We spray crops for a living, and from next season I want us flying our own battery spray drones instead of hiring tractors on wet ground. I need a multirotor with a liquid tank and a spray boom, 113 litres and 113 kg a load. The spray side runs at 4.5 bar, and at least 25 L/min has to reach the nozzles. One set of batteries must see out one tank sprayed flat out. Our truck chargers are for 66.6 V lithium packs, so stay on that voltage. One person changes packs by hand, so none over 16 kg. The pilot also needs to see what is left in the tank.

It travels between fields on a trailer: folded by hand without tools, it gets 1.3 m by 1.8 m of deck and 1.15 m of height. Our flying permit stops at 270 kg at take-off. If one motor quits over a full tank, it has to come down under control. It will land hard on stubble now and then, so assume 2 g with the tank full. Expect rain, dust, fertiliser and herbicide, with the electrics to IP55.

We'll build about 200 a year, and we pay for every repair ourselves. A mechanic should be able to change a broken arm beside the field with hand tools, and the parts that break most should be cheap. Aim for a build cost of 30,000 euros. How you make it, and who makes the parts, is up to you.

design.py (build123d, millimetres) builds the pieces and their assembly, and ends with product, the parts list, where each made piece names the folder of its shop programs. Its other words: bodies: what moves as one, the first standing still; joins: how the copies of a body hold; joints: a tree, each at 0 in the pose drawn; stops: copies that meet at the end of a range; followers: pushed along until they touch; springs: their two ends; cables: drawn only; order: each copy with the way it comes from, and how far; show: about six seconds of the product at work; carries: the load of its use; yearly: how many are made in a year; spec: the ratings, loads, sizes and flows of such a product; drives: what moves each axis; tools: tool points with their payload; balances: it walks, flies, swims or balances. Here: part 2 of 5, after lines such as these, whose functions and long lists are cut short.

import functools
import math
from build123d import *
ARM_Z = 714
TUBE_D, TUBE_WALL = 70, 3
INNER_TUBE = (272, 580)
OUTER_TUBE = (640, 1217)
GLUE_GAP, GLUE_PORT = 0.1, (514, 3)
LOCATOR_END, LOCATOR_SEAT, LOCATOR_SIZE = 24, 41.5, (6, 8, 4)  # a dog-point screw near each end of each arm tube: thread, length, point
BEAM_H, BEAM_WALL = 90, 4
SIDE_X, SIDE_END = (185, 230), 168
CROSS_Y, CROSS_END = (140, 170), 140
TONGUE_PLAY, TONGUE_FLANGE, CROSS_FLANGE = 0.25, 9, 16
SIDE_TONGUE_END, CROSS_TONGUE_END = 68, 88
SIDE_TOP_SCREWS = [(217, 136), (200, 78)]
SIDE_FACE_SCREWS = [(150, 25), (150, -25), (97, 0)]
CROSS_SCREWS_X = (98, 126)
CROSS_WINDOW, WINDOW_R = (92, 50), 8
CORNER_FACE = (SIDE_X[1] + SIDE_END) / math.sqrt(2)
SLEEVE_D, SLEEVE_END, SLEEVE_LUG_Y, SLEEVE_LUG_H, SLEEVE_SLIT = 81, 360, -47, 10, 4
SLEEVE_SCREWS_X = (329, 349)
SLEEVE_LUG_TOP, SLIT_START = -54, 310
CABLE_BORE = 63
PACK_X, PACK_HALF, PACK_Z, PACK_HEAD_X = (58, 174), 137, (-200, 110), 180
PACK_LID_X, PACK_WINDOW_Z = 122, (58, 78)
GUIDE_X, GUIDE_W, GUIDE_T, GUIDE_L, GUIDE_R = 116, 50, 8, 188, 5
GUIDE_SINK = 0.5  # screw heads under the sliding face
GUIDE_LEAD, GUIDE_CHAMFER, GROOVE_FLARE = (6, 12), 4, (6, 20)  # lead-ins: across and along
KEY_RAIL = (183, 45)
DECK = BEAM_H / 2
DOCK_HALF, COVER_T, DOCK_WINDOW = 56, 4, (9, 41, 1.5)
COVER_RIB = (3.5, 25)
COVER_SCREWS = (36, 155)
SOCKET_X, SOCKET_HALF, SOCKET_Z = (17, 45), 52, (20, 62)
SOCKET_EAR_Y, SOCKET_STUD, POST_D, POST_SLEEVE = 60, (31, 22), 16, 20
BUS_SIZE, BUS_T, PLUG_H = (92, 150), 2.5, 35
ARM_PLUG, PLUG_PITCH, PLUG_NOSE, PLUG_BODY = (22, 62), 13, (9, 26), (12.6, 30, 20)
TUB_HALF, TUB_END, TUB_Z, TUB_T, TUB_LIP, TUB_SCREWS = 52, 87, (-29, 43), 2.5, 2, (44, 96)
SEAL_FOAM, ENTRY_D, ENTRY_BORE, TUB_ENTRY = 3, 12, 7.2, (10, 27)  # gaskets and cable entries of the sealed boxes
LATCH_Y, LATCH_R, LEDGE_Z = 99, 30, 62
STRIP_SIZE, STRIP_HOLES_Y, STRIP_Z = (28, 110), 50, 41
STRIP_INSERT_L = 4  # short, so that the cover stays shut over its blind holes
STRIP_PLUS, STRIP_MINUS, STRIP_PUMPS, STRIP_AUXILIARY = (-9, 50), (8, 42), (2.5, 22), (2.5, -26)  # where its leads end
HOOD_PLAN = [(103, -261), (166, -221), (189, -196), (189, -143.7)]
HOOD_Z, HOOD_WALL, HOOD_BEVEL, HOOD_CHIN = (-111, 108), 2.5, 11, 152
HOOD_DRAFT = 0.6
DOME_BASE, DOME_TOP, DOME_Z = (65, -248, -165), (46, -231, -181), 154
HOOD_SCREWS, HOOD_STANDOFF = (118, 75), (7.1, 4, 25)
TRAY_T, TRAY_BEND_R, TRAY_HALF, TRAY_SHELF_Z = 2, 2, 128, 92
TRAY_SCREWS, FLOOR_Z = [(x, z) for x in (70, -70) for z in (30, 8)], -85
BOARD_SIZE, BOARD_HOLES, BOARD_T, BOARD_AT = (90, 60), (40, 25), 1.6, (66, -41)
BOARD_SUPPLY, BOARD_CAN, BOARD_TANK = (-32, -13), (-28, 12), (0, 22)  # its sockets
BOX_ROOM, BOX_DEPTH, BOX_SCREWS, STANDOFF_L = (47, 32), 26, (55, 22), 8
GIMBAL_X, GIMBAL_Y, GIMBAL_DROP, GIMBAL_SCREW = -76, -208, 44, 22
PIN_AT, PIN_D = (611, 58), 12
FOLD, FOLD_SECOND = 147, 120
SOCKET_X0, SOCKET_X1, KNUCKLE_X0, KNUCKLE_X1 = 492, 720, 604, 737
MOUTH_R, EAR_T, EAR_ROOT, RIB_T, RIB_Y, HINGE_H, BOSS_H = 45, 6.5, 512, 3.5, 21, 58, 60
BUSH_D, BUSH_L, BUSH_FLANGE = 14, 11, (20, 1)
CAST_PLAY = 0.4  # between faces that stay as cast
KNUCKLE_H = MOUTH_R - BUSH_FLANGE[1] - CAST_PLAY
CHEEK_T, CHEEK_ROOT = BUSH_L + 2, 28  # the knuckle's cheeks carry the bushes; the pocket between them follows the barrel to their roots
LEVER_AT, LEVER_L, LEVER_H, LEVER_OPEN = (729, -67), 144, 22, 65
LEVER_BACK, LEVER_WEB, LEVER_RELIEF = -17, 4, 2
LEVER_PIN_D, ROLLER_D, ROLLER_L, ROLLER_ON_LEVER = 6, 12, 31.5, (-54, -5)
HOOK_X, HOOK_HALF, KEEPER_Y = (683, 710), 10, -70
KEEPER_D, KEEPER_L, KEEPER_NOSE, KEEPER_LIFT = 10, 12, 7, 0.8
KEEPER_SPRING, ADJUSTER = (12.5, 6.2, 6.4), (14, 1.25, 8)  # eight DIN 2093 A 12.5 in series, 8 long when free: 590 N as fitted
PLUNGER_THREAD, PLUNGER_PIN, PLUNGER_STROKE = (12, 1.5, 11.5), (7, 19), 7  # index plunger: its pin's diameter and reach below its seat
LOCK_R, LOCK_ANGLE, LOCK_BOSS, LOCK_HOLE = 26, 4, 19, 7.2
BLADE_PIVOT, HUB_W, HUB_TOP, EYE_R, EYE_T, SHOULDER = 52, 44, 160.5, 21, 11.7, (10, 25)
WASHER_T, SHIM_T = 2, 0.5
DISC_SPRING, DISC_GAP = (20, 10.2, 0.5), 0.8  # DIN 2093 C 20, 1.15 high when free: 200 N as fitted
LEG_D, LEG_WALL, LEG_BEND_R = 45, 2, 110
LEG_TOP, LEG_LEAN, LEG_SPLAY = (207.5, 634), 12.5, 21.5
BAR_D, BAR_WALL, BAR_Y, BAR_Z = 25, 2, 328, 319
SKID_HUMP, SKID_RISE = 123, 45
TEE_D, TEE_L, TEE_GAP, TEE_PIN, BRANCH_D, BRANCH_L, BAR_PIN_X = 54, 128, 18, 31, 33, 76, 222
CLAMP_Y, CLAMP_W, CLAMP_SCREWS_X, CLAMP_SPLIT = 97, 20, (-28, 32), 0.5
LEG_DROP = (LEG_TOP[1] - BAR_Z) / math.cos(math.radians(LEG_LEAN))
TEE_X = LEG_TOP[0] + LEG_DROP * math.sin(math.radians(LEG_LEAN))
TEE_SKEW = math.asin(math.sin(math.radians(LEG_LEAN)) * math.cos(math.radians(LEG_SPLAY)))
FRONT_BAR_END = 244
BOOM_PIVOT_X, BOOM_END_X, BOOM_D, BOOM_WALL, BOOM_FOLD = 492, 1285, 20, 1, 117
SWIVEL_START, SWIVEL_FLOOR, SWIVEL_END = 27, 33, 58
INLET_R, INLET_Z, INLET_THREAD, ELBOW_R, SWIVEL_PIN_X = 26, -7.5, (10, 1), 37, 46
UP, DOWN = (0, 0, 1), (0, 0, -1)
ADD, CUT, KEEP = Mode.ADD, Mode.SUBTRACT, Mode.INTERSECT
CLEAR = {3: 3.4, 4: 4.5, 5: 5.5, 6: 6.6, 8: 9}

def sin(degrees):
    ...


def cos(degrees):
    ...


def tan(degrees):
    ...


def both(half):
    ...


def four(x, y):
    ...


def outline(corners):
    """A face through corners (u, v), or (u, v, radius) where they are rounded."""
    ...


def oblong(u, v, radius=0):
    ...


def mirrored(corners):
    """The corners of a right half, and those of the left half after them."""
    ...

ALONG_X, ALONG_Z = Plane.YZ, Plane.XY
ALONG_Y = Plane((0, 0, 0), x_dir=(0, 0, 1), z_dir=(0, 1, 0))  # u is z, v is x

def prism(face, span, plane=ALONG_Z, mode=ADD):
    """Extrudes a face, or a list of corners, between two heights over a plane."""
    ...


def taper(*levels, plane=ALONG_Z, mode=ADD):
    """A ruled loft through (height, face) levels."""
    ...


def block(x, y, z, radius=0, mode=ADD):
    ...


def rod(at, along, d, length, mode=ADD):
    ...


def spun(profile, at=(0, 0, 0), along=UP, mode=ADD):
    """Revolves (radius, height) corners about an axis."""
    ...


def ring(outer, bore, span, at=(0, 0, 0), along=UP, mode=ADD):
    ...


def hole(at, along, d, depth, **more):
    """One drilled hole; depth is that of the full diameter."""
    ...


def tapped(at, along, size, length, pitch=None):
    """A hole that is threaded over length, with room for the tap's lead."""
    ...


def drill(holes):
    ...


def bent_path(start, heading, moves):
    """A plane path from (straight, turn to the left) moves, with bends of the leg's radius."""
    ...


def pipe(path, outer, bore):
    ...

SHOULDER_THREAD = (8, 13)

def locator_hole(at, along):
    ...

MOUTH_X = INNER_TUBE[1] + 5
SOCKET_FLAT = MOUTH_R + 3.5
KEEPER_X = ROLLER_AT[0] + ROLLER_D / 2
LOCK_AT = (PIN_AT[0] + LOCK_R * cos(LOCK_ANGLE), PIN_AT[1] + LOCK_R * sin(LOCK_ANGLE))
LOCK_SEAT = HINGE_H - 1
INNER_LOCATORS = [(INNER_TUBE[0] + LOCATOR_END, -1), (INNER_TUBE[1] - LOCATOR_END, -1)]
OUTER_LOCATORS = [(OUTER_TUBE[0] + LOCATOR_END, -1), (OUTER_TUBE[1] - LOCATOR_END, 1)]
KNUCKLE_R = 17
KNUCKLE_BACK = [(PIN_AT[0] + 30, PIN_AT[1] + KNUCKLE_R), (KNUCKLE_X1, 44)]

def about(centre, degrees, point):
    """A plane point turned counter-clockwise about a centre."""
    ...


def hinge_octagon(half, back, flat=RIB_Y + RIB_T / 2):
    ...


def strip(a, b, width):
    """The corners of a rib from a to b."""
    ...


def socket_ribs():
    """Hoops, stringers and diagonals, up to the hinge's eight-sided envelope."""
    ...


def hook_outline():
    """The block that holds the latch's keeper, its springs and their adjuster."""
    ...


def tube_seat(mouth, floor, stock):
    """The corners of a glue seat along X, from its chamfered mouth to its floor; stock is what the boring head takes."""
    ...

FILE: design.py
@functools.cache
def hinge_socket_casting(stock=0.4):
    """The inner half: a tube socket, a trough for the knuckle, and two ribbed ears that blend into the stringers."""
    px, py = PIN_AT
    ear = [(MOUTH_X - 4, 0), (MOUTH_X - 4, RIB_Y), (EAR_ROOT, RIB_Y), (EAR_ROOT, RIB_Y + RIB_T / 2 - 0.2), (535, 24, 45), (574, 76, 6), (px + 4, 80, 30), (px + 36, 68), (SOCKET_X1, 30), (SOCKET_X1, 0)]
    fold_face = [about(PIN_AT, FOLD, p) for p in KNUCKLE_BACK]
    web_x = (567, 571)
    web_end = [(x, fold_face[0][1] + (x - fold_face[0][0]) * (fold_face[1][1] - fold_face[0][1]) / (fold_face[1][0] - fold_face[0][0])) for x in web_x]
    with BuildPart() as socket:
        spun([(0, SOCKET_X0), (38.6, SOCKET_X0), (38.6, MOUTH_X), (0, MOUTH_X)], along=(1, 0, 0))
        taper((web_x[0], hinge_octagon(41, 0, 17)), (MOUTH_X - 4, hinge_octagon(SOCKET_FLAT, 0, 20)), (SOCKET_X1, hinge_octagon(SOCKET_FLAT, 0, 20)), plane=ALONG_X)
        add(socket_ribs())
        prism([(web_x[0], 0), *web_end, (web_x[1], 0)], both(MOUTH_R))
        block((MOUTH_X - 4, MOUTH_X), (0, 26), both(MOUTH_R))
        block((web_x[0], MOUTH_X), (RIB_Y - RIB_T / 2, 26), both(MOUTH_R))
        for side in (1, -1):
            level = lambda low, high: sorted((side * low, side * high))
            prism(ear, level(MOUTH_R, MOUTH_R + EAR_T))
            for end in ((535, RIB_Y + 1), (574, 70), (KNUCKLE_X0, RIB_Y), (SOCKET_X1 - 12, -RIB_Y), (SOCKET_X1 - 8, RIB_Y + 3), (px + 42, 61)):
                prism(strip(PIN_AT, end, RIB_T), level(MOUTH_R + 1, HINGE_H - 1))
            spun([(0, MOUTH_R), (15, MOUTH_R), (15, HINGE_H - 1), (12, BOSS_H), (0, BOSS_H)], (px, py, 0), (0, 0, side))
            rod((*LOCK_AT, side * MOUTH_R), (0, 0, side), LOCK_BOSS, LOCK_SEAT - MOUTH_R)
        prism(hook_outline(), both(HOOK_HALF))
        rod((INNER_LOCATORS[1][0], -30, 0), (0, -1, 0), 13, LOCATOR_SEAT - 30)
        prism(oblong((-MOUTH_R, 120), both(MOUTH_R), MOUTH_R - 0.5), (MOUTH_X, SOCKET_X1), ALONG_X, CUT)
        spun([*tube_seat(SOCKET_X0, INNER_TUBE[1], stock), (CABLE_BORE / 2, INNER_TUBE[1] - stock), (CABLE_BORE / 2, MOUTH_X), (0, MOUTH_X)], along=(1, 0, 0), mode=CUT)
    return socket.part


KEEPER_BORE, HOOK_BACK = round(ADJUSTER[0] - ADJUSTER[1], 1), (HOOK_X[1], KEEPER_Y, 0)
KEEPER_CONE = (KEEPER_BORE - KEEPER_D) / 2 / tan(59)
# Both ears are tapped for the lock's plunger, which always goes in the lower one; the upper is plugged.
SOCKET_HOLES = [
    hole((*PIN_AT, BOSS_H), DOWN, PIN_D - 0.3, 2 * BOSS_H + 2, ream=PIN_D),
    locator_hole((INNER_LOCATORS[1][0], -LOCATOR_SEAT, 0), (0, 1, 0)),
    *(hole((GLUE_PORT[0], 0, side * 38.6), (0, 0, -side), GLUE_PORT[1], 5) for side in (1, -1)),
    hole(HOOK_BACK, (-1, 0, 0), KEEPER_BORE, HOOK_X[1] - (KEEPER_X - KEEPER_LIFT + KEEPER_NOSE + KEEPER_CONE), tap=ADJUSTER[0], tap_depth=14, pitch=ADJUSTER[1]),
    hole(HOOK_BACK, (-1, 0, 0), KEEPER_D - 0.2, HOOK_X[1] - HOOK_X[0] + 2, ream=KEEPER_D + 0.06),
    *(tapped((*LOCK_AT, side * LOCK_SEAT), (0, 0, -side), PLUNGER_THREAD[0], LOCK_SEAT - MOUTH_R + 3, PLUNGER_THREAD[1]) for side in (1, -1)),
]


def make_hinge_socket():
    with BuildPart() as socket:
        add(hinge_socket_casting(0))
        drill(SOCKET_HOLES)
    return socket.part


LEVER_LUG_H = LEVER_H - 6.3
LEVER_STOP = [about(LEVER_AT, LEVER_OPEN, (LEVER_AT[0], LEVER_AT[1] - r)) for r in (7, -LEVER_BACK - 0.5)]


@functools.cache
def hinge_knuckle_casting(stock=0.4):
    """The outer half: a tube socket with a finned back, a flange that butts on the trough, and lips that reach over it."""
    px, py = PIN_AT
    back = [(KNUCKLE_X0, 0), (KNUCKLE_X0, 36), (px - KNUCKLE_R, py - 10, 10), (px - KNUCKLE_R, py + KNUCKLE_R, KNUCKLE_R), *KNUCKLE_BACK, (KNUCKLE_X1, 0)]
    lever_x, lever_y = LEVER_AT
    with BuildPart() as knuckle:
        prism(back, both(KNUCKLE_H))
        for z in (-32, -11, 11, 32):
            prism([(px + 33, 5), (KNUCKLE_X1 - 22, 5), (KNUCKLE_X1 - 22, 36), (KNUCKLE_X1 - 6, 47), (KNUCKLE_X1 - 6, 90), (px + 33, 90)], (z - 7.5, z + 7.5), mode=CUT)
        block((px - 30, px + 29), (CHEEK_ROOT, py + KNUCKLE_R - 4), both(KNUCKLE_H - CHEEK_T), mode=CUT)
        rod((KNUCKLE_X0, 0, 0), (1, 0, 0), 77.2, KNUCKLE_X1 - KNUCKLE_X0)
        for z, y in ((0, -44.4), (22, -37.5), (-22, -37.5)):
            block((KNUCKLE_X0 + 3, SOCKET_X1), (y, -20), (z - 2.5, z + 2.5))
        block((SOCKET_X1 - 24, SOCKET_X1), (0, 30), both(MOUTH_R - CAST_PLAY))
        prism([(44, -44), (44, 44), (RIB_Y, 52), (-RIB_Y, 52), (-55, RIB_Y), (-55, -RIB_Y), (-RIB_Y, -52), (RIB_Y, -52)], (SOCKET_X1, KNUCKLE_X1), ALONG_X)
        for side in (1, -1):
            lip = [(50, SOCKET_X1), (HINGE_H + CAST_PLAY, SOCKET_X1), (HINGE_H + CAST_PLAY, SOCKET_X1 - 9), (HINGE_H + 2.5, SOCKET_X1 - 9), (HINGE_H + 5, SOCKET_X1),
                   (HINGE_H + 5, KNUCKLE_X1), (50, KNUCKLE_X1)]
            prism([(side * z, x) for z, x in lip], both(RIB_Y - 1), ALONG_Y)
            block((KNUCKLE_X1 - 11, KNUCKLE_X1), both(13), (side * 49, side * 56), mode=CUT)
        rod((lever_x, lever_y, -LEVER_LUG_H), UP, 17, 2 * LEVER_LUG_H)
        prism([(lever_x - 8.5, -50), (lever_x - 8.5, lever_y), *LEVER_STOP, (LEVER_STOP[1][0], lever_y + 4), (KNUCKLE_X1, -50)], both(LEVER_LUG_H))
        rod((OUTER_LOCATORS[0][0], -30, 0), (0, -1, 0), 13, LOCATOR_SEAT + 1 - 30)
        block((OUTER_LOCATORS[0][0] - 7, OUTER_LOCATORS[0][0] + 7), (-50, -LOCATOR_SEAT), both(7), mode=CUT)
        spun([*tube_seat(KNUCKLE_X1, OUTER_TUBE[0], stock), (CABLE_BORE / 2 + 2, OUTER_TUBE[0] + stock), (CABLE_BORE / 2 + 2, KNUCKLE_X0), (0, KNUCKLE_X0)],
             along=(1, 0, 0), mode=CUT)
    return knuckle.part


KNUCKLE_HOLES = [hole((*PIN_AT, KNUCKLE_H), DOWN, BUSH_D - 0.3, 2 * KNUCKLE_H + 2, ream=BUSH_D),
                 hole((*LEVER_AT, LEVER_LUG_H), DOWN, LEVER_PIN_D - 0.2, 2 * LEVER_LUG_H + 2, ream=LEVER_PIN_D + 0.08),
                 locator_hole((OUTER_LOCATORS[0][0], -LOCATOR_SEAT, 0), (0, 1, 0)),
                 *(hole((*LOCK_AT, side * KNUCKLE_H), (0, 0, -side), LOCK_HOLE, 7, countersink=LOCK_HOLE + 1) for side in (1, -1))]


def make_hinge_knuckle():
    with BuildPart() as knuckle:
        add(hinge_knuckle_casting(0))
        drill(KNUCKLE_HOLES)
    return knuckle.part


@functools.cache
def latch_lever_casting():
    """A channel with a round tip, about its pivot. Shut, its cheeks lie on the socket's stringers beyond the roller, and stand clear near the pivot."""
    inner, outer = -HINGE_H - LEVER_AT[1], LEVER_BACK
    with BuildPart() as lever:
        prism([(10, inner - LEVER_RELIEF, 6.9), (-66, inner - LEVER_RELIEF), (-70, inner), (-LEVER_L + 42, inner), (-LEVER_L + 24, -1), (-LEVER_L, -9),
               (-LEVER_L, outer, 2), (0, outer), (0, -10), (10, -10, 7)], both(LEVER_H))
        block((-LEVER_L, 12), (outer + LEVER_WEB, 20), both(LEVER_H - 6), mode=CUT)
        prism([(-LEVER_H, 20), (-LEVER_H, -LEVER_L, LEVER_H - 0.5), (LEVER_H, -LEVER_L, LEVER_H - 0.5), (LEVER_H, 20)], both(30), ALONG_Y, KEEP)
    return lever.part


LEVER_HOLES = [hole((x, y, LEVER_H), DOWN, LEVER_PIN_D - 0.2, 2 * LEVER_H + 2, ream=LEVER_PIN_D - 0.02) for x, y in ((0, 0), ROLLER_ON_LEVER)]


def make_latch_lever():
    with BuildPart() as lever:
        add(latch_lever_casting())
        drill(LEVER_HOLES)
    return lever.part


KEEPER_COLLAR = KEEPER_BORE / 2 - 0.1
KEEPER_PROFILE = [(KEEPER_D / 2 - 0.5, 0), (KEEPER_D / 2, 0.5), (KEEPER_D / 2, KEEPER_NOSE), (KEEPER_COLLAR, KEEPER_NOSE + (KEEPER_COLLAR - KEEPER_D / 2) / tan(59)),
                  (KEEPER_COLLAR, KEEPER_L)]


def make_latch_keeper():
    """Its springs press it on the roller with 590 N, 76 N m about the hinge. The roller rests 5 mm past centre, so that load draws the lever shut."""
    with BuildPart() as keeper:
        spun([(0, 0), *KEEPER_PROFILE, (0, KEEPER_L)])
    return keeper.part


PIN_L, PIN_WASHER = 2 * BOSS_H, (15, 5.3, 1.2)
PIN_GROUND = PIN_D - 0.02
PIN_THREADS = [tapped((0, 0, side * PIN_L / 2), (0, 0, -side), 5, 8) for side in (1, -1)]


def make_hinge_pin():
    with BuildPart() as pin:
        rod((0, 0, -PIN_L / 2), UP, PIN_GROUND, PIN_L)
        chamfer(pin.edges().filter_by(GeomType.CIRCLE), 0.5)
        drill(PIN_THREADS)
    return pin.part


def make_hinge_bush():
    with BuildPart() as bush:
        ring(BUSH_D + 0.04, PIN_D + 0.04, (-BUSH_L, 0))
        ring(BUSH_FLANGE[0], PIN_D + 0.04, (0, BUSH_FLANGE[1]))
    return bush.part


# ---------------------------------------------------------------- frame

DIAGONAL = ALONG_Z.rotated((0, 0, 45))
INSIDE_H = BEAM_H / 2 - BEAM_WALL - TONGUE_PLAY
CROSS_MID = sum(CROSS_Y) / 2


def diagonal(x, y, z=0):
    """A point of the arm's frame in the corner's own."""
    return tuple(DIAGONAL.from_local_coords((x, y, z)))


OUTWARD = diagonal(1, 0)
SLEEVE_BORE = TUBE_D + 0.04


CORNER_POCKET = (CROSS_END + BEAM_WALL, CROSS_Y[0] + BEAM_WALL)
CORNER_THROAT, THROAT_H = CROSS_END + CROSS_Y[1] - BEAM_WALL - TONGUE_PLAY, 18
GUIDE_SCREW_Z = INSIDE_H - CROSS_FLANGE / 2


def corner_core(stock):
    """The sleeve's bore, and the cable way behind it, which opens into the cross beam at that beam's full width."""
    seat, shoulder, floor = SLEEVE_BORE / 2 - stock, INNER_TUBE[0] + stock, CORNER_THROAT / math.sqrt(2) - 1
    with BuildPart() as core:
        spun([(0, floor), (CABLE_BORE / 2, floor), (CABLE_BORE / 2, shoulder), (seat, shoulder), (seat, SLEEVE_END - 1 - stock), (SLEEVE_BORE / 2 + 1, SLEEVE_END),
              (0, SLEEVE_END)], along=OUTWARD)
        block((CORNER_POCKET[0], SLEEVE_END), (CORNER_POCKET[1], SLEEVE_END), both(BEAM_H), mode=KEEP)
        x, y = CROSS_END - 0.7, CORNER_THROAT - CROSS_END - 0.7
        prism([(x, y), (x + 7, y + 7), (x + 7, y - 7)], both(THROAT_H))
    return core.part


def corner_pocket():
    """The room between the flanges of the cross beam's tongue."""
    y = CORNER_POCKET[1]
    return [(0, y), (CORNER_THROAT - y, y), (0, CORNER_THROAT)]

@functools.cache
def corner_casting(stock=0.4):
    """A sleeve for the arm, and two open tongues that go into the beams."""
    fit, room = BEAM_WALL + TONGUE_PLAY, INSIDE_H - TONGUE_FLANGE
    across = Plane((0, 0, 0), x_dir=diagonal(0, 1), z_dir=OUTWARD)
    tongue_x, tongue_y = (SIDE_X[0] + fit, SIDE_X[1] - fit), (CROSS_Y[0] + fit, CROSS_Y[1] - fit)
    face_half = (SIDE_X[1] - SIDE_END) / math.sqrt(2)
    with BuildPart() as corner:
        prism([(SIDE_X[1], SIDE_END), (SIDE_END, SIDE_X[1]), (CROSS_END, 202), (CROSS_END, CROSS_Y[0]), (SIDE_X[0] - 0.3, CROSS_Y[0]), (SIDE_X[0] - 0.3, SIDE_END)],
              both(BEAM_H / 2))
        taper((CORNER_FACE, oblong(both(face_half), both(BEAM_H / 2), 10)), (CORNER_FACE + 9, oblong(both(41.8), both(42), 26)),
              (CORNER_FACE + 24, oblong(both(SLEEVE_D / 2), both(SLEEVE_D / 2), SLEEVE_D / 2 - 0.5)), plane=across)
        rod(diagonal(CORNER_FACE, 0), OUTWARD, SLEEVE_D, SLEEVE_END - CORNER_FACE)
        prism(oblong((SLEEVE_SCREWS_X[0] - 9, SLEEVE_END), (SLEEVE_LUG_TOP, -30), 5), both(SLEEVE_LUG_H), DIAGONAL)
        prism([(tongue_x[0], SIDE_END), (tongue_x[0], SIDE_TONGUE_END + 2), (tongue_x[0] + 2, SIDE_TONGUE_END), (tongue_x[1] - 2, SIDE_TONGUE_END),
               (tongue_x[1], SIDE_TONGUE_END + 2), (tongue_x[1], SIDE_END)], both(INSIDE_H))
        prism([(CROSS_END, tongue_y[0]), (CROSS_TONGUE_END + 2, tongue_y[0]), (CROSS_TONGUE_END, tongue_y[0] + 2), (CROSS_TONGUE_END, tongue_y[1] - 2),
               (CROSS_TONGUE_END + 2, tongue_y[1]), (CROSS_END, tongue_y[1])], both(INSIDE_H))
        block((0, tongue_x[1] - 4), (0, CROSS_Y[0]), both(room), mode=CUT)
        prism(corner_pocket(), both(INSIDE_H - CROSS_FLANGE), mode=CUT)
        block((tongue_x[1] - 10, tongue_x[1] - 3), (SIDE_FACE_SCREWS[-1][0] - 7, CROSS_Y[0]), both(6))
        add(corner_core(stock), mode=CUT)
    return corner.part


CORNER_HOLES = [
    *(tapped((x, y, side * INSIDE_H), (0, 0, -side), 6, TONGUE_FLANGE + 2) for side in (1, -1) for x, y in [*SIDE_TOP_SCREWS, *((x, CROSS_MID) for x in CROSS_SCREWS_X)]),
    *(tapped((LEG_TOP[0], CLAMP_Y, side * INSIDE_H), (0, 0, -side), 8, TONGUE_FLANGE + 2.5) for side in (1, -1)),
    *(tapped((SIDE_X[1] - BEAM_WALL - TONGUE_PLAY, y, z), (-1, 0, 0), 6, 12) for y, z in SIDE_FACE_SCREWS),
    *(tapped((GUIDE_X, CROSS_Y[0] + BEAM_WALL + TONGUE_PLAY, side * GUIDE_SCREW_Z), (0, 1, 0), 5, 10) for side in (1, -1)),
    locator_hole(diagonal(INNER_LOCATORS[0][0], -LOCATOR_SEAT), diagonal(0, 1)),
    *(hole(diagonal(x, SLEEVE_LUG_Y, SLEEVE_LUG_H), DOWN, CLEAR[6], SLEEVE_LUG_H - 0.5) for x in SLEEVE_SCREWS_X),
    *(tapped(diagonal(x, SLEEVE_LUG_Y, -SLEEVE_SLIT / 2), DOWN, 6, SLEEVE_LUG_H + 1) for x in SLEEVE_SCREWS_X),
]


def make_corner_socket():
    """Alike above and below, so that it serves all four corners."""
    with BuildPart() as corner:
        add(corner_casting(0))
        prism(oblong((SLIT_START, SLEEVE_END + 5), both(SLEEVE_SLIT / 2), SLEEVE_SLIT / 2 - 0.01), (30, -SLEEVE_LUG_TOP),
              Plane(DIAGONAL.location * Plane.XZ.location), CUT)
        drill(CORNER_HOLES)
    return corner.part


SIDE_BEAM_HOLES = [
    *(hole((x, end * y, side * BEAM_H / 2), (0, 0, -side), CLEAR[6], BEAM_WALL + 0.5) for end in (1, -1) for side in (1, -1) for x, y in SIDE_TOP_SCREWS),
    *(hole((SIDE_X[1], end * y, z), (-1, 0, 0), CLEAR[6], BEAM_WALL + 0.5) for end in (1, -1) for y, z in SIDE_FACE_SCREWS),
    *(hole((LEG_TOP[0], end * CLAMP_Y, -BEAM_H / 2), UP, CLEAR[8], BEAM_WALL + 0.5) for end in (1, -1)),
]


def make_side_beam():
    with BuildPart() as beam:
        block(SIDE_X, both(SIDE_END), both(BEAM_H / 2))
        block((SIDE_X[0] + BEAM_WALL, SIDE_X[1] - BEAM_WALL), both(SIDE_END), both(BEAM_H / 2 - BEAM_WALL), mode=CUT)
        drill(SIDE_BEAM_HOLES)
    return beam.part


HARNESS_X, HARNESS_D, AVIONICS_D = 72, 20, 25
CROSS_BEAM_HOLES = [
    *(hole((end * x, CROSS_MID, side * BEAM_H / 2), (0, 0, -side), CLEAR[6], BEAM_WALL + 0.5) for end in (1, -1) for side in (1, -1) for x in CROSS_SCREWS_X),
    *(hole((x, CROSS_Y[0], z), (0, 1, 0), CLEAR[5], BEAM_WALL + 0.5) for x, z in four(GUIDE_X, GUIDE_SCREW_Z)),
    *(tapped((x, COVER_SCREWS[1], BEAM_H / 2), DOWN, 4, BEAM_WALL + 1.5) for x in both(COVER_SCREWS[0])),
    *(tapped((x, CROSS_Y[1], z), (0, -1, 0), 4, BEAM_WALL + 1.5) for x, z in TRAY_SCREWS),
    hole((0, CROSS_Y[1], 0), (0, -1, 0), AVIONICS_D, BEAM_WALL + 0.5),
    hole((HARNESS_X, CROSS_MID, -BEAM_H / 2), UP, HARNESS_D, BEAM_WALL + 0.5),
]
CROSS_WINDOW_OUTLINE = oblong(both(CROSS_WINDOW[1] / 2), both(CROSS_WINDOW[0] / 2), WINDOW_R)


def make_cross_beam():
    """It is also the cable duct from the dock to two arms."""
    with BuildPart() as beam:
        block(both(CROSS_END), CROSS_Y, both(BEAM_H / 2))
        block(both(CROSS_END), (CROSS_Y[0] + BEAM_WALL, CROSS_Y[1] - BEAM_WALL), both(BEAM_H / 2 - BEAM_WALL), mode=CUT)
        prism(CROSS_WINDOW_OUTLINE, (CROSS_Y[0], CROSS_Y[0] + BEAM_WALL), ALONG_Y, CUT)
        drill(CROSS_BEAM_HOLES)
    return beam.part


# ---------------------------------------------------------------- batteries and dock (heights from the arm axes)

GUIDE_HOLES = [hole((0, 0, z), (0, 1, 0), CLEAR[5], GUIDE_T + 0.5, countersink=11.2 + 2 * GUIDE_SINK) for z in both(GUIDE_SCREW_Z)]


GUIDE_CORNERS = [(DECK - GUIDE_L, GUIDE_W / 2, GUIDE_R), (DECK - GUIDE_LEAD[1], GUIDE_W / 2), (DECK, GUIDE_W / 2 - GUIDE_LEAD[0])]


def make_battery_guide():
    """A pack slides down two of these, and its head rests on them; the top is tapered at the sides and on the face to catch it."""
    with BuildPart() as guide:
        prism([*GUIDE_CORNERS, *((z, -x, *radius) for z, x, *radius in reversed(GUIDE_CORNERS))], (0, GUIDE_T), ALONG_Y)
        prism([(0, DECK - GUIDE_CHAMFER), (GUIDE_CHAMFER, DECK), (0, DECK)], both(GUIDE_W), ALONG_X, CUT)
        drill(GUIDE_HOLES)
    return guide.part


def make_battery():
    """The right pack: a ribbed case on a vented foot, a head with a crowned lid, handle, button and gauge, and a nose that carries its blade plug.
    Its grooves flare at the bottom; put in the wrong way round, its two rails land on the dock's cover at once."""
    (inner, outer), (bottom, top) = PACK_X, PACK_Z
    with BuildPart() as pack:
        block(PACK_X, both(PACK_HALF), (bottom, DECK), 6)
        for end in (1, -1):
            groove = lambda more: oblong((GUIDE_X - GUIDE_W / 2 - 0.5 - more, GUIDE_X + GUIDE_W / 2 + 0.5 + more),
                                         sorted((end * (CROSS_Y[0] - GUIDE_T - 0.5 - more), end * 150)))
            taper((bottom, groove(GROOVE_FLARE[0])), (bottom + GROOVE_FLARE[1], groove(0)), (DECK, groove(0)), mode=CUT)
            block((GUIDE_X - 18, GUIDE_X + 18), (end * 120, end * (CROSS_Y[0] - 0.5)), (DECK, DECK + 12), 2)
            block((outer - 1, KEY_RAIL[0]), (end * KEY_RAIL[1] - 4, end * KEY_RAIL[1] + 4), (bottom, DECK))
        for k in range(-6, 7):
            block((outer - 3, outer), (18 * k - 4, 18 * k + 4), (bottom + 12, DECK - 20), mode=CUT)
        head = lambda less: oblong((inner + less, PACK_HEAD_X - less), both(PACK_HALF - 2 - less), 10)
        taper((DECK, head(0)), (top - 8, head(0)), (top - 3, head(3)))
        for z, plan in ((bottom + 14, oblong(PACK_X, both(PACK_HALF), 6)), (top - 24, head(0))):
            prism((oblong((0, 200), both(150)) - Face(plan.outer_wire().offset_2d(-0.8))).face(), (z, z + 1), mode=CUT)
        crown = lambda g: [(PACK_HALF - 16 - g, top - 3), (PACK_HALF - 50 - g, top + 16 - g), (50 + g - PACK_HALF, top + 16 - g), (16 + g - PACK_HALF, top - 3)]
        taper((inner + 5, crown(9)), (inner + 16, crown(0)), (PACK_LID_X, crown(2)), (PACK_HEAD_X - 8, crown(16)), plane=ALONG_X)
        for y in (-72, -24, 24, 72):
            prism(oblong((y - 19, y + 19), PACK_WINDOW_Z, 2), (PACK_HEAD_X - 2, PACK_HEAD_X), ALONG_X, CUT)
        for y in (-48, 0, 48):
            rod((PACK_HEAD_X, y, sum(PACK_WINDOW_Z) / 2), (-1, 0, 0), 5, 1.5, CUT)
        for x, end in ((x, end) for x in (inner + 5, outer - 25) for end in (1, -1)):
            for k in range(5):
                block((x + 4.4 * k, x + 4.4 * k + 2.4), (end * (PACK_HALF - 2), end * PACK_HALF), (bottom + 6, bottom + 11), mode=CUT)
        taper((LEDGE_Z, oblong((10, inner + 8), both(62), 12)), (top - 12, oblong((10, inner + 8), both(62), 12)), (top - 5, oblong((16, inner + 8), both(55), 10)))
        block((22, 36), both(26), (top - 5, top - 2), 3)
        block((12, inner + 8), both(LATCH_Y + 7), (LEDGE_Z - 7, LEDGE_Z), 4)
        block((10, SOCKET_X[1] + 1), both(SOCKET_HALF + 1), (LEDGE_Z - 7, LEDGE_Z), mode=CUT)
        block((SOCKET_X[0] + 5, SOCKET_X[1] - 5), both(SOCKET_HALF - 6), (LEDGE_Z - 26, LEDGE_Z), 3)
        with BuildSketch(Plane.YZ.offset(92)) as handle:
            with BuildLine():
                ThreePointArc((-104, top - 2), (0, top + 42), (104, top - 2))
                ThreePointArc((-88, top - 2), (0, top + 32), (88, top - 2))
                Line((-104, top - 2), (-88, top - 2))
                Line((104, top - 2), (88, top - 2))
            make_face()
        extrude(handle.sketch, 17, dir=(1, 0, 0))
        for y in both(98):
            block((86, 115), (y - 12, y + 12), (top - 3, top + 16), 4)
            rod((86, y, top + 11), (1, 0, 0), 5, 1.5, CUT)
            rod((115, y, top + 11), (-1, 0, 0), 5, 1.5, CUT)
        block((130, 156), both(42), (top - 4, top + 11), 3)
        rod((143, 22, top + 11), UP, 18, 1.5)
        for y in (2, -8, -18, -28):
            block((137, 149), (y - 3, y + 3), (top, top + 11.8))
        for x in (inner + 12, PACK_HEAD_X - 12):
            for y in both(PACK_HALF - 12):
                ring(9, 6, (top - 8, top + 2), (x, y, 0), mode=CUT)
                rod((x, y, top - 5.5), UP, 8, 10, CUT)
    return pack.part


BUS_Z = (SOCKET_Z[0] - BUS_T, SOCKET_Z[0] - 2 * BUS_T - PLUG_H)
SOCKET_MID = sum(SOCKET_X) / 2


def make_battery_socket():
    """Fourteen blades of 60 A, with two ears and a sealing flange."""
    x, y = SOCKET_STUD
    with BuildPart() as socket:
        block(SOCKET_X, both(SOCKET_HALF), (SOCKET_Z[0] + 4, SOCKET_Z[1] - 0.5), 3)
        block((SOCKET_X[0] - 1.7, SOCKET_X[1] + 1.7), both(SOCKET_HALF + 1.7), (DECK - 2, DECK), 4)
        block((SOCKET_MID - 8, SOCKET_MID + 8), both(SOCKET_EAR_Y + 6), (DECK - 9, DECK), 3)
        block((SOCKET_X[0] + 4.7, SOCKET_X[1] - 4.7), both(SOCKET_HALF - 5.7), (LEDGE_Z - 26, LEDGE_Z), 3, CUT)
        rod((x, -y, SOCKET_Z[0] + 4), DOWN, POST_SLEEVE, PLUG_H)
        for post, bottom in ((y, SOCKET_Z[0]), (-y, BUS_Z[1] + BUS_T)):
            rod((x, post, bottom), UP, POST_D, SOCKET_Z[0] + 4 - bottom)
            rod((x, post, bottom), UP, 8, 12, CUT)
        for ear in both(SOCKET_EAR_Y):
            rod((SOCKET_MID, ear, DECK - 9), UP, 4, 9, CUT)
    return socket.part


def bus_holes(plus):
    """Each plate is bolted to one post of each socket and to the four arm sockets; the other posts pass clear."""
    x, y = SOCKET_STUD
    return [*((a, b, CLEAR[6]) for a, b in four(*ARM_PLUG)), *((s * x, s * y, CLEAR[8] if plus else POST_D) for s in (1, -1)),
            *((s * x, -s * y, POST_SLEEVE + 1 if plus else CLEAR[8]) for s in (1, -1))]


def bus_plate(plus):
    with BuildPart() as plate:
        block(both(BUS_SIZE[0] / 2), both(BUS_SIZE[1] / 2), (0, BUS_T), 5)
        block(both(11), both(46), (0, BUS_T), 5, CUT)
        for x, y, d in bus_holes(plus):
            rod((x, y, 0), UP, d, BUS_T, CUT)
    return plate.part


def make_plus_bus():
    return bus_plate(True)


def make_minus_bus():
    return bus_plate(False)


PLUG_Y, PLUG_REACH, PLUG_Z = TUB_END - ARM_PLUG[1], 9, BUS_Z[1] + BUS_T + PLUG_H / 2


def plug_nose(more):
    """Keyed by its two cut corners."""
    half, high = PLUG_NOSE[0] / 2 + more, PLUG_NOSE[1] / 2 + more
    return [(-high, -half), (high - 2.5, -half), (high, 2.5 - half), (high, half - 2.5), (high - 2.5, half), (-high, half)]


def make_arm_socket():
    """It stands between the two bus plates and takes the plugs of one arm's two motors."""
    face = PLUG_Y - TUB_T - 0.5
    with BuildPart() as socket:
        block(both(PLUG_PITCH), (-10, 14), (0, PLUG_H), 2)
        block(both(PLUG_PITCH), (12, face), (2, PLUG_H - 2))
        for x in both(PLUG_PITCH / 2):
            prism([(z + PLUG_H / 2, v + x) for z, v in plug_nose(0)], (PLUG_Y - PLUG_REACH - 0.5, face), ALONG_Y, CUT)
        for z, way in ((0, UP), (PLUG_H, DOWN)):
            rod((0, 0, z), way, 6, 11, CUT)
    return socket.part


def make_arm_plug():
    """One motor's plug, slim enough to draw through corner and cross beam."""
    wide, high, long = PLUG_BODY
    with BuildPart() as plug:
        prism(plug_nose(0), (-PLUG_REACH, 0), ALONG_Y)
        prism(oblong(both(high / 2), both(wide / 2), 2), (0, long), ALONG_Y)
    return plug.part


def make_dock_cover():
    """The spine between the packs: it carries the sockets, the board under its window, and the latch; its ribs take the plugs' push.
    A square post stops the latch at locked and at open."""
    with BuildPart() as cover:
        block(both(DOCK_HALF), both(CROSS_Y[1] - 4), (DECK, DECK + COVER_T), 6)
        for side in (1, -1):
            block((side * (SOCKET_X[0] - 0.4), side * (SOCKET_X[1] + 0.4)), both(SOCKET_HALF + 0.4), (DECK, DECK + COVER_T), 3, CUT)
            rod((0, side * STRIP_HOLES_Y, STRIP_Z + BOARD_T), UP, 7, DECK - STRIP_Z)
            rod((0, side * STRIP_HOLES_Y, STRIP_Z + BOARD_T), UP, 4, STRIP_INSERT_L + 1, CUT)
            block((side * (DOCK_HALF - COVER_RIB[0]), side * DOCK_HALF), both(CROSS_Y[0] - 0.5), (DECK - COVER_RIB[1], DECK))
        block(both(DOCK_HALF), (LATCH_Y + 6, LATCH_Y + 6 + COVER_RIB[0]), (DECK - COVER_RIB[1] / 4, DECK))
        block((-LATCH_HALF - 11, -LATCH_HALF), (LATCH_Y + LATCH_HALF, LATCH_Y + LATCH_HALF + 11), (DECK, LATCH_Z + 5))
        x, y, t = DOCK_WINDOW
        block(both(x - 3), both(y - 3), (DECK, DECK + COVER_T), 3, CUT)
        block(both(x + 0.3), both(y + 0.3), (DECK + COVER_T - t, DECK + COVER_T), 3, CUT)
        rod((0, LATCH_Y, DECK), UP, 20, LATCH_Z - DECK)
        rod((0, LATCH_Y, LATCH_Z), DOWN, SHOULDER_THREAD[0] + 1, SHOULDER_THREAD[1] + 2, CUT)
        for x, y in [*four(*COVER_SCREWS), *four(SOCKET_MID, SOCKET_EAR_Y), *four(*TUB_SCREWS)]:
            rod((x, y, DECK), UP, CLEAR[4], COVER_T, CUT)
    return cover.part


def make_dock_window():
    """Keeps rain and fingers off the board."""
    x, y, t = DOCK_WINDOW
    with BuildPart() as window:
        block(both(x), both(y), (0, t), 3)
    return window.part


TUB_ROOM = (TUB_HALF - TUB_T, TUB_END - TUB_T)
TUB_MOUTH, TUB_RIM = (TUB_ROOM[0] - TUB_LIP, TUB_ROOM[1]), (TUB_HALF, TUB_END + TUB_LIP)


def plan_of(half, radius):
    return oblong(both(half[0]), both(half[1]), radius)


def make_dock_tub():
    """Seals the bus in under the cover. It ends short of the cross beams, where a hand reaches the arms' plugs once the packs are out."""
    bottom, top = TUB_Z
    with BuildPart() as tub:
        prism(plan_of((TUB_HALF, TUB_END), 5), TUB_Z)
        prism(plan_of(TUB_RIM, 5), (top - 4, top))
        for x, y in four(*TUB_SCREWS):
            block((x - 5.5, x + 5.5), (math.copysign(TUB_END - 3, y), y), (top - 10, top))
            rod((x, y, top - 10), UP, 11, DECK - top + 10)
            rod((x, y, DECK), DOWN, 5, 10, CUT)
        taper((bottom + TUB_T, plan_of(TUB_ROOM, 2.5)), (top - 6, plan_of(TUB_ROOM, 2.5)), (top - 4, plan_of(TUB_MOUTH, 2.5)), (top, plan_of(TUB_MOUTH, 2.5)), mode=CUT)
        for x in both(ARM_PLUG[0]):
            for shift in both(PLUG_PITCH / 2):
                prism([(z + PLUG_Z, v + x + shift) for z, v in plug_nose(0.4)], both(TUB_END), ALONG_Y, CUT)
        for x in both(TUB_ENTRY[0]):
            rod((x, -TUB_END, TUB_ENTRY[1]), (0, 1, 0), ENTRY_D, 2 * TUB_END, CUT)
    return tub.part


def flat_gasket(outer, inner):
    with BuildPart() as gasket:
        prism(plan_of(outer, 5), (0, SEAL_FOAM))
        prism(plan_of(inner, 2.5), (0, SEAL_FOAM), mode=CUT)
    return gasket.part


def make_tub_gasket():
    return flat_gasket(TUB_RIM, TUB_MOUTH)


LATCH_Z, LATCH_SHOULDER, LATCH_HUB, LATCH_HALF = LEDGE_Z + 0.5, 10, 21, 8
LATCH_T = LATCH_SHOULDER - SHIM_T - DISC_GAP


def make_battery_latch():
    """A turn button over the ledges of both packs."""
    with BuildPart() as latch:
        block(both(LATCH_R), both(LATCH_HALF), (0, 5), 7)
        block(both(LATCH_R - 4), both(2), (5, LATCH_T + 5), 1.5)
        rod((0, 0, 0), UP, LATCH_HUB, LATCH_T)
        rod((0, 0, LATCH_T), UP, LATCH_HUB, 10, CUT)
        rod((0, 0, 0), UP, SHOULDER[0] + 0.4, LATCH_T, CUT)
    return latch.part


def make_board(size, screws, wires=()):
    with BuildPart() as board:
        block(both(size[0] / 2), both(size[1] / 2), (0, BOARD_T))
        for places, d in ((screws, 3.2), (wires, 2.8)):
            for x, y in places:
                rod((x, y, 0), UP, d, BOARD_T, CUT)
    return board.part


STRIP_POSTS = [(0, y) for y in both(STRIP_HOLES_Y)]


def make_distribution_board():
    """It hangs parts down, so its own x runs against the dock's."""
    return make_board(STRIP_SIZE, STRIP_POSTS, [(-x, y) for x, y in (STRIP_PLUS, STRIP_MINUS)])


def make_spray_board():
    return make_board(BOARD_SIZE, four(*BOARD_HOLES))


# ---------------------------------------------------------------- hood and avionics (heights from the arm axes)

TRAY_Y = -CROSS_Y[1]


def hood_plan(inset, radius=5):
    with BuildSketch() as plan:
        add(outline(mirrored(HOOD_PLAN)))
        if inset:
            offset(amount=-inset, kind=Kind.INTERSECTION)
        fillet(plan.vertices(), radius)
    return plan.sketch.faces()[0]


def dome_plan(size, inset):
    return oblong(both(size[0] - inset), (size[1] + inset, size[2] - inset), 12 - inset)


def hood_body(wall):
    """The hood's outside, or with a wall its room."""
    (bottom, top), lean = HOOD_Z, tan(HOOD_DRAFT)
    eaves = top - HOOD_BEVEL - 0.4 * wall
    with BuildPart() as body:
        taper((bottom, hood_plan(wall + bottom * lean, 6 - wall)), (eaves, hood_plan(wall + eaves * lean, 6 - wall)),
              (top - wall, hood_plan(HOOD_BEVEL + 0.5 * wall, 6 - wall)))
        taper((top - wall, dome_plan(DOME_BASE, 0.65 * wall)), (DOME_Z - 3 - 0.5 * wall, dome_plan(DOME_TOP, 0.85 * wall - 1)),
              (DOME_Z - wall, dome_plan(DOME_TOP, 3 + 0.3 * wall)))
    return body.part


def hood_notch():
    """Room for the corners and the cross beam, and above it for the dock's cover."""
    lean, bottom = tan(HOOD_DRAFT), HOOD_Z[0]
    plan = lambda g: mirrored([(138, -202 - g), (200, -264 - g), (220, -264 - g), (220, -130)])
    with BuildPart() as notch:
        taper((bottom, plan((DECK - bottom) * lean * 1.5)), (DECK + 0.3, plan(0)))
        taper((DECK, oblong(both(DOCK_HALF + 1), (-150, -130))), (DECK + COVER_T + 0.5, oblong(both(DOCK_HALF + 0.5), (-150, -130))))
        for side in (1, -1):
            prism([(bottom, side * HOOD_CHIN), (bottom + 25, side * (HOOD_CHIN + 25)), (bottom, side * (HOOD_CHIN + 25))], (-264, -200), ALONG_Y)
    return notch.part


def hood_moulding():
    with BuildPart() as hood:
        add(hood_body(0))
        add(hood_body(HOOD_WALL), mode=CUT)
        add(hood_notch(), mode=CUT)
    return hood.part


HOOD_BACK = HOOD_PLAN[-1][1] - HOOD_SCREWS[1] * tan(HOOD_DRAFT)
HOOD_HOLES = [hole((x, HOOD_BACK, HOOD_SCREWS[1]), (0, -1, 0), CLEAR[4], HOOD_WALL + 1) for x in both(HOOD_SCREWS[0])]


def make_hood():
    """A faceted shell with a raised top for the satellite antenna; it drops over the tray and is screwed to it from behind."""
    with BuildPart() as hood:
        add(hood_moulding())
        drill(HOOD_HOLES)
    return hood.part


TRAY_UNITS = {"Flight controller": (-62, 62, 94, 44, 32), "Power module": (-70, -55, 90, 50, 26), "Radio": (66, 62, 70, 40, 20)}
FRONT_RADAR, RADIO_ANTENNA, ANTENNA_Y, UP_RADAR_X, HEADING_X = (0, -238), (74, -245), -206, 54, 106
GIMBAL_LEAD, RADIO_LEAD, LEAD_HOLE = (GIMBAL_X + 38, GIMBAL_Y - 4), (RADIO_ANTENNA[0], RADIO_ANTENNA[1] + 18), 8
TRAY_FLOOR = [(TRAY_HALF, TRAY_Y - 30), (158, TRAY_Y - 52), (101, -258)]
TRAY_SHELF = (TRAY_HALF, -232)
STANDOFFS = [*four(*BOARD_HOLES), *four(*BOX_SCREWS)]
TRAY_BACK_HOLES = [(0, 0, AVIONICS_D + 1), *((x, HOOD_SCREWS[1], HOOD_STANDOFF[0]) for x in both(HOOD_SCREWS[0])), *((x, z, CLEAR[4]) for x, z in TRAY_SCREWS),
                   *((BOARD_AT[0] + x, BOARD_AT[1] + z, 4.2) for x, z in STANDOFFS),
                   *((x + side * (w / 2 - 8), z, CLEAR[3]) for x, z, w, _, _ in TRAY_UNITS.values() for side in (1, -1))]
TRAY_FLOOR_HOLES = [*((x + shift, y, CLEAR[3]) for (x, y), half in ((FRONT_RADAR, 24), (RADIO_ANTENNA, 18)) for shift in both(half)),
                    *((GIMBAL_X + x, GIMBAL_Y, 4.2) for x in both(GIMBAL_SCREW)), (*GIMBAL_LEAD, LEAD_HOLE), (*RADIO_LEAD, LEAD_HOLE)]
TRAY_SHELF_HOLES = [*((x, ANTENNA_Y, 10) for x in (0, UP_RADAR_X, *both(HEADING_X))),
                    *((x + shift, ANTENNA_Y, CLEAR[3]) for x, half in ((0, 18), (UP_RADAR_X, 14), (HEADING_X, 12), (-HEADING_X, 12)) for shift in both(half))]


def make_avionics_tray():
    """A back with a shelf, and a floor that carries the camera."""
    r, t, face = TRAY_BEND_R, TRAY_T, TRAY_Y - TRAY_T
    shelf = TRAY_SHELF_Z
    with BuildPart() as tray:
        prism([(-270, FLOOR_Z), (TRAY_Y, FLOOR_Z, r + t), (TRAY_Y, shelf, r + t), (TRAY_SHELF[1], shelf), (TRAY_SHELF[1], shelf - t), (face, shelf - t, r),
               (face, FLOOR_Z + t, r), (-270, FLOOR_Z + t)], both(160), ALONG_X)
        prism(mirrored([(TRAY_HALF, TRAY_Y + 1), *TRAY_FLOOR]), (FLOOR_Z, shelf), mode=KEEP)
        for side in (1, -1):
            block((side * TRAY_HALF, side * 170), (-270, 0), (0, shelf), mode=CUT)
        for x, z, d in TRAY_BACK_HOLES:
            rod((x, face, z), (0, 1, 0), d, t, CUT)
        for holes, z in ((TRAY_FLOOR_HOLES, FLOOR_Z), (TRAY_SHELF_HOLES, shelf - t)):
            for x, y, d in holes:
                rod((x, y, z), UP, d, t, CUT)
    return tray.part


def make_unit(width, height, depth, screws, size=3):
    """A boxed electronic unit on z = 0, with two tapped holes and a row of sockets on top."""
    with BuildPart() as unit:
        taper((0, oblong(both(width / 2), both(height / 2), 4)), (depth - 3, oblong(both(width / 2), both(height / 2), 4)),
              (depth - 1, oblong(both(width / 2 - 2), both(height / 2 - 2), 3)))
        block(both(width / 2 - 8), both(4), (depth - 1, depth), 1)
        for x in both(screws):
            rod((x, 0, 0), UP, size, 7, CUT)
    return unit.part


BOX_HALF, BOX_GAP = [half + TUB_T for half in BOX_ROOM], DECK - TUB_Z[1]
BOX_RIM, BOX_SOCKETS = [half + 0.8 for half in BOX_HALF], (BOARD_SUPPLY, BOARD_CAN, BOARD_TANK)


def make_board_box():
    """Seals the spray board against the tray, whose face is z = 0."""
    seat = STANDOFF_L - TRAY_T
    with BuildPart() as box:
        prism(plan_of(BOX_HALF, 5), (BOX_GAP, BOX_DEPTH + TUB_T))
        prism(plan_of(BOX_RIM, 5), (BOX_GAP, BOX_GAP + 2))
        for x, y in four(*BOX_SCREWS):
            block((math.copysign(BOX_ROOM[0] - 4, x), x + math.copysign(4.5, x)), (y - 4.5, y + 4.5), (seat, seat + 3), 3)
            rod((x, y, seat), UP, CLEAR[3], 3, CUT)
        prism(plan_of(BOX_ROOM, 2.5), (0, BOX_DEPTH), mode=CUT)
        for x, y in BOX_SOCKETS:
            rod((x, y, BOX_DEPTH), UP, ENTRY_D, TUB_T, CUT)
    return box.part


def make_box_gasket():
    return flat_gasket(BOX_RIM, BOX_ROOM)


def make_clinch_nut():
    with BuildPart() as nut:
        spun([(1.5, -0.9), (2.1, -0.9), (2.1, 0), (3.15, 0), (3.15, 1.5), (1.5, 1.5)])
    return nut.part


def make_antenna():
    with BuildPart() as antenna:
        spun([(0, 0), (23, 0), (23, 14), (14, 20), (14, 52, 6), (0, 52)])
        for x in both(18):
            rod((x, 0, 0), UP, 3, 7, CUT)
    return antenna.part


TAIL_DEPTH, TAIL_FLANGE = 35, 3


def make_rear_radar():
    """The box at the tail; its flange is screwed to the cross beam."""
    with BuildPart() as radar:
        prism(oblong(both(DECK - 8), both(TRAY_SCREWS[0][0] + 8), 5), (CROSS_Y[1], CROSS_Y[1] + TAIL_FLANGE), ALONG_Y)
        prism(oblong(both(DECK), both(50), 6), (CROSS_Y[1], CROSS_Y[1] + TAIL_DEPTH), ALONG_Y)
        for x, z in TRAY_SCREWS:
            rod((x, CROSS_Y[1], z), (0, 1, 0), CLEAR[4], TAIL_FLANGE, CUT)
    return radar.part


def make_gimbal_base():
    """The four gimbal parts lie about the point where their axes cross, and look along +Y. They hang inside the hood's skirt, the lens just under its rim."""
    with BuildPart() as base:
        block(both(27), both(12), (41, GIMBAL_DROP), 5)
        rod((0, 0, 33), UP, 24, 8)
        block((0, 14), both(4), (34, 41))
        for x in both(GIMBAL_SCREW):
            rod((x, 0, 41), UP, CLEAR[3], 3, CUT)
    return base.part


def make_gimbal_yaw_arm():
    with BuildPart() as arm:
        rod((0, 0, 27), UP, 24, 6)
        block(both(6), (-31, 0), (27, 31))
        block(both(6), (-31, -27), (0, 31))
        rod((0, -31, 0), (0, 1, 0), 20, 6)
    return arm.part


def make_gimbal_roll_arm():
    with BuildPart() as arm:
        rod((0, -25, 0), (0, 1, 0), 20, 5)
        block((0, 20), (-24, -20), both(5))
        block((16, 20), (-24, 0), both(5))
        rod((14, 0, 0), (1, 0, 0), 18, 6)
    return arm.part

def make_camera():
    with BuildPart() as camera:
        rod((-14, 0, 0), (1, 0, 0), 28, 28)
        rod((0, 0, 0), (0, 1, 0), 14, 17)
    return camera.part


# ---------------------------------------------------------------- landing gear

LEG_CORNER = BAR_Y - LEG_DROP * tan(LEG_SPLAY)
LEG_BEND = 90 - LEG_SPLAY
LEG_TANGENT = LEG_BEND_R * tan(LEG_BEND / 2)
LEG_STRAIGHT = LEG_DROP / cos(LEG_SPLAY) - TEE_GAP - LEG_TANGENT
LEG_START = (-BAR_Y + TEE_GAP * sin(LEG_SPLAY), -LEG_DROP + TEE_GAP * cos(LEG_SPLAY))
LEG_MOVES = [(LEG_STRAIGHT, -LEG_BEND), (2 * (LEG_CORNER - LEG_TANGENT), -LEG_BEND), (LEG_STRAIGHT, 0)]
FOOT_DROP = (LEG_TOP[1] - LEG_D / 2) / cos(LEG_LEAN) - LEG_BEND_R
FOOT_Y = LEG_CORNER + FOOT_DROP * tan(LEG_SPLAY) - LEG_BEND_R / cos(LEG_SPLAY)
SKID_STRAIGHT = (FOOT_DROP - LEG_BEND_R * sin(LEG_SPLAY) - LEG_DROP) / cos(LEG_SPLAY) - TEE_GAP
SKID_SLOPE = (SKID_HUMP - 2 * LEG_BEND_R * (1 - cos(SKID_RISE))) / sin(SKID_RISE)
SKID_FLAT = 2 * (FOOT_Y - 2 * LEG_BEND_R * sin(SKID_RISE) - SKID_SLOPE * cos(SKID_RISE))
FOOT_BEND = 90 + LEG_SPLAY + SKID_RISE
SKID_START = (-BAR_Y - TEE_GAP * sin(LEG_SPLAY), -LEG_DROP - TEE_GAP * cos(LEG_SPLAY))
SKID_MOVES = [(SKID_STRAIGHT, FOOT_BEND), (SKID_SLOPE, -SKID_RISE), (SKID_FLAT, -SKID_RISE), (SKID_SLOPE, FOOT_BEND), (SKID_STRAIGHT, 0)]
LEG_PLANE = Plane((LEG_TOP[0], 0, LEG_TOP[1]), x_dir=(0, 1, 0), z_dir=(cos(LEG_LEAN), 0, sin(LEG_LEAN)))
SPRING_PIN_D = 5


def tee_frame(end):
    """In the leg's plane: Z up the leg, X toward the boom's side, Y along the pins."""
    up = Vector(-end * sin(LEG_SPLAY), cos(LEG_SPLAY), 0)
    bar = LEG_PLANE.to_local_coords(LEG_PLANE.origin + Vector(1, 0, 0))
    return Plane((end * BAR_Y, -LEG_DROP, 0), x_dir=bar - up * bar.dot(up), z_dir=up)


def leg_holes(height):
    frames = [tee_frame(end) for end in (1, -1)]
    return [hole(f.from_local_coords((0, -LEG_D / 2, height)), f.y_dir, SPRING_PIN_D, LEG_D + 1) for f in frames]


def make_leg():
    with BuildPart() as leg:
        pipe(bent_path(LEG_START, LEG_BEND, LEG_MOVES), LEG_D, LEG_D - 2 * LEG_WALL)
        drill(leg_holes(TEE_PIN))
    return leg.part


def make_skid():
    with BuildPart() as skid:
        pipe(bent_path(SKID_START, 180 + LEG_BEND, SKID_MOVES), LEG_D, LEG_D - 2 * LEG_WALL)
        drill(leg_holes(-TEE_PIN))
    return skid.part


BRANCH = Vector(-math.cos(TEE_SKEW), 0, math.sin(TEE_SKEW))
BAR_SEAT = BAR_D + 2 * GLUE_GAP


@functools.cache
def tee_casting(through):
    """A sleeve over the leg and the skid, with a branch for the crossbar; the rear one lets the bar pass on to the boom."""
    with BuildPart() as tee:
        rod((0, 0, -TEE_L / 2), UP, TEE_D, TEE_L)
        for way in (BRANCH, -BRANCH)[:1 + through]:
            rod((0, 0, 0), way, BRANCH_D, BRANCH_L)
        bore, end = LEG_D / 2 + 0.2, TEE_L / 2
        spun([(0, -end), (bore + 0.8, -end), (bore, 0.8 - end), (bore, end - 0.8), (bore + 0.8, end), (0, end)], mode=CUT)
    return tee.part


TEE_PIN_HOLES = [hole((0, -TEE_D / 2, z), (0, 1, 0), SPRING_PIN_D, TEE_D + 1) for z in both(TEE_PIN)]
CROSS_HOLES = [hole(BRANCH * BRANCH_L, -BRANCH, BAR_SEAT, 2 * BRANCH_L + 1, countersink=BAR_SEAT + 1.6), *TEE_PIN_HOLES]
TEE_HOLES = [hole(BRANCH * BRANCH_L, -BRANCH, BAR_SEAT, BRANCH_L - 12, countersink=BAR_SEAT + 1.6), *TEE_PIN_HOLES,
             hole(BRANCH * (TEE_X - BAR_PIN_X) - Vector(0, BRANCH_D / 2, 0), (0, 1, 0), SPRING_PIN_D, BRANCH_D + 1)]


def make_leg_tee():
    with BuildPart() as tee:
        add(tee_casting(False))
        drill(TEE_HOLES)
    return tee.part


def make_leg_cross():
    with BuildPart() as cross:
        add(tee_casting(True))
        drill(CROSS_HOLES)
    return cross.part


CLAMP_TOP, CLAMP_FLANGE = ARM_Z - DECK - LEG_TOP[1], 10
CLAMP_EDGES = (CLAMP_SCREWS_X[0] - 5, CLAMP_SCREWS_X[1] + 5)
CLAMP_STEPS = [x - LEG_TOP[0] for x in (SIDE_X[0] - 0.5, SIDE_X[1] + 0.1, SIDE_X[1] + 4.5)]
CLAMP_SEAT, CLAMP_EAR, CLAMP_RECESS = LEG_D / 2 + 6.5, CLAMP_TOP + 21, 15


def clamp_face(corners):
    with BuildSketch() as face:
        add(outline(corners))
        Circle(LEG_D / 2, mode=CUT)
    return face.sketch.faces()[0]


def leg_clamp_outline():
    """Its ear lies against the side beam's outer face."""
    (left, right), (shoulder, ear_in, ear_out) = CLAMP_EDGES, CLAMP_STEPS
    return clamp_face([(left, CLAMP_SPLIT), (right, CLAMP_SPLIT), (right, CLAMP_FLANGE), (ear_out, CLAMP_FLANGE), (ear_out, CLAMP_EAR), (ear_in, CLAMP_EAR),
                       (ear_in, CLAMP_TOP), (shoulder, CLAMP_TOP), (shoulder, CLAMP_FLANGE), (left, CLAMP_FLANGE)])


def make_leg_clamp():
    with BuildPart() as clamp:
        prism(leg_clamp_outline(), both(CLAMP_W / 2))
        for x in CLAMP_SCREWS_X:
            rod((x, 0, 0), (0, 1, 0), CLEAR[5], CLAMP_FLANGE, CUT)
        rod((0, 0, 0), (0, 1, 0), CLEAR[8], CLAMP_TOP, CUT)
        rod((0, 0, 0), (0, 1, 0), CLAMP_RECESS, CLAMP_SEAT, CUT)
    return clamp.part


def clamp_cap_outline():
    left, right = CLAMP_EDGES
    return clamp_face([(left, -CLAMP_SPLIT), (left, -14, 3), (-15, -30, 12), (15, -30, 12), (right, -14, 3), (right, -CLAMP_SPLIT)])


CLAMP_CAP_HOLES = [tapped((x, -CLAMP_SPLIT, 0), (0, -1, 0), 5, 22) for x in CLAMP_SCREWS_X]


def make_clamp_cap():
    with BuildPart() as cap:
        prism(clamp_cap_outline(), both(CLAMP_W / 2))
        drill(CLAMP_CAP_HOLES)
    return cap.part


FRONT_BAR_HOLES = [hole((x, 0, BAR_D / 2), DOWN, SPRING_PIN_D, BAR_D + 1) for x in both(BAR_PIN_X)]
REAR_BAR_END = BOOM_PIVOT_X - SWIVEL_FLOOR
REAR_BAR_HOLES = [hole((x, -BAR_D / 2 * cos(LEG_SPLAY), -BAR_D / 2 * sin(LEG_SPLAY)), (0, cos(LEG_SPLAY), sin(LEG_SPLAY)), SPRING_PIN_D, BAR_D + 1)
                  for x in both(BOOM_PIVOT_X - SWIVEL_PIN_X)]


def tube_with_holes(d, wall, span, holes):
    with BuildPart() as tube:
        ring(d, d - 2 * wall, span, along=(1, 0, 0))
        drill(holes)
    return tube.part


def make_front_crossbar():
    return tube_with_holes(BAR_D, BAR_WALL, both(FRONT_BAR_END), FRONT_BAR_HOLES)


def make_rear_crossbar():
    """It is dry; a pin near each end sets the angle of that boom's swivel."""
    return tube_with_holes(BAR_D, BAR_WALL, both(REAR_BAR_END), REAR_BAR_HOLES)


# ---------------------------------------------------------------- tank

def tank_ring(quarter, inset, height):
    """A closed curve through a quarter's points and their mirror images, moved in by inset."""
    half = [*quarter, *((x, -y) for x, y in quarter[-2::-1])]
    points = [*half, *((-x, y) for x, y in half[-2:0:-1])]
    spline = lambda ps: Edge.make_spline(ps, periodic=True, parameters=list(range(len(points) + 1)))
    flat = spline([Vector(*p) for p in points])
    ways = [flat.tangent_at(Vector(*p)) for p in points]
    return Wire([spline([Vector(x + inset * w.Y, y - inset * w.X, height(x)) for (x, y), w in zip(points, ways)])])


def creases(part, least=15):
    """The sharp edges of a solid."""
    found = []
    for edge in part.edges():
        faces, middle = [f for f in part.faces() if any(edge.is_same(e) for e in f.edges())], edge @ 0.5
        if len(faces) == 2 and faces[0].normal_at(middle).get_angle(faces[1].normal_at(middle)) > least:
            found.append(edge)
    return found
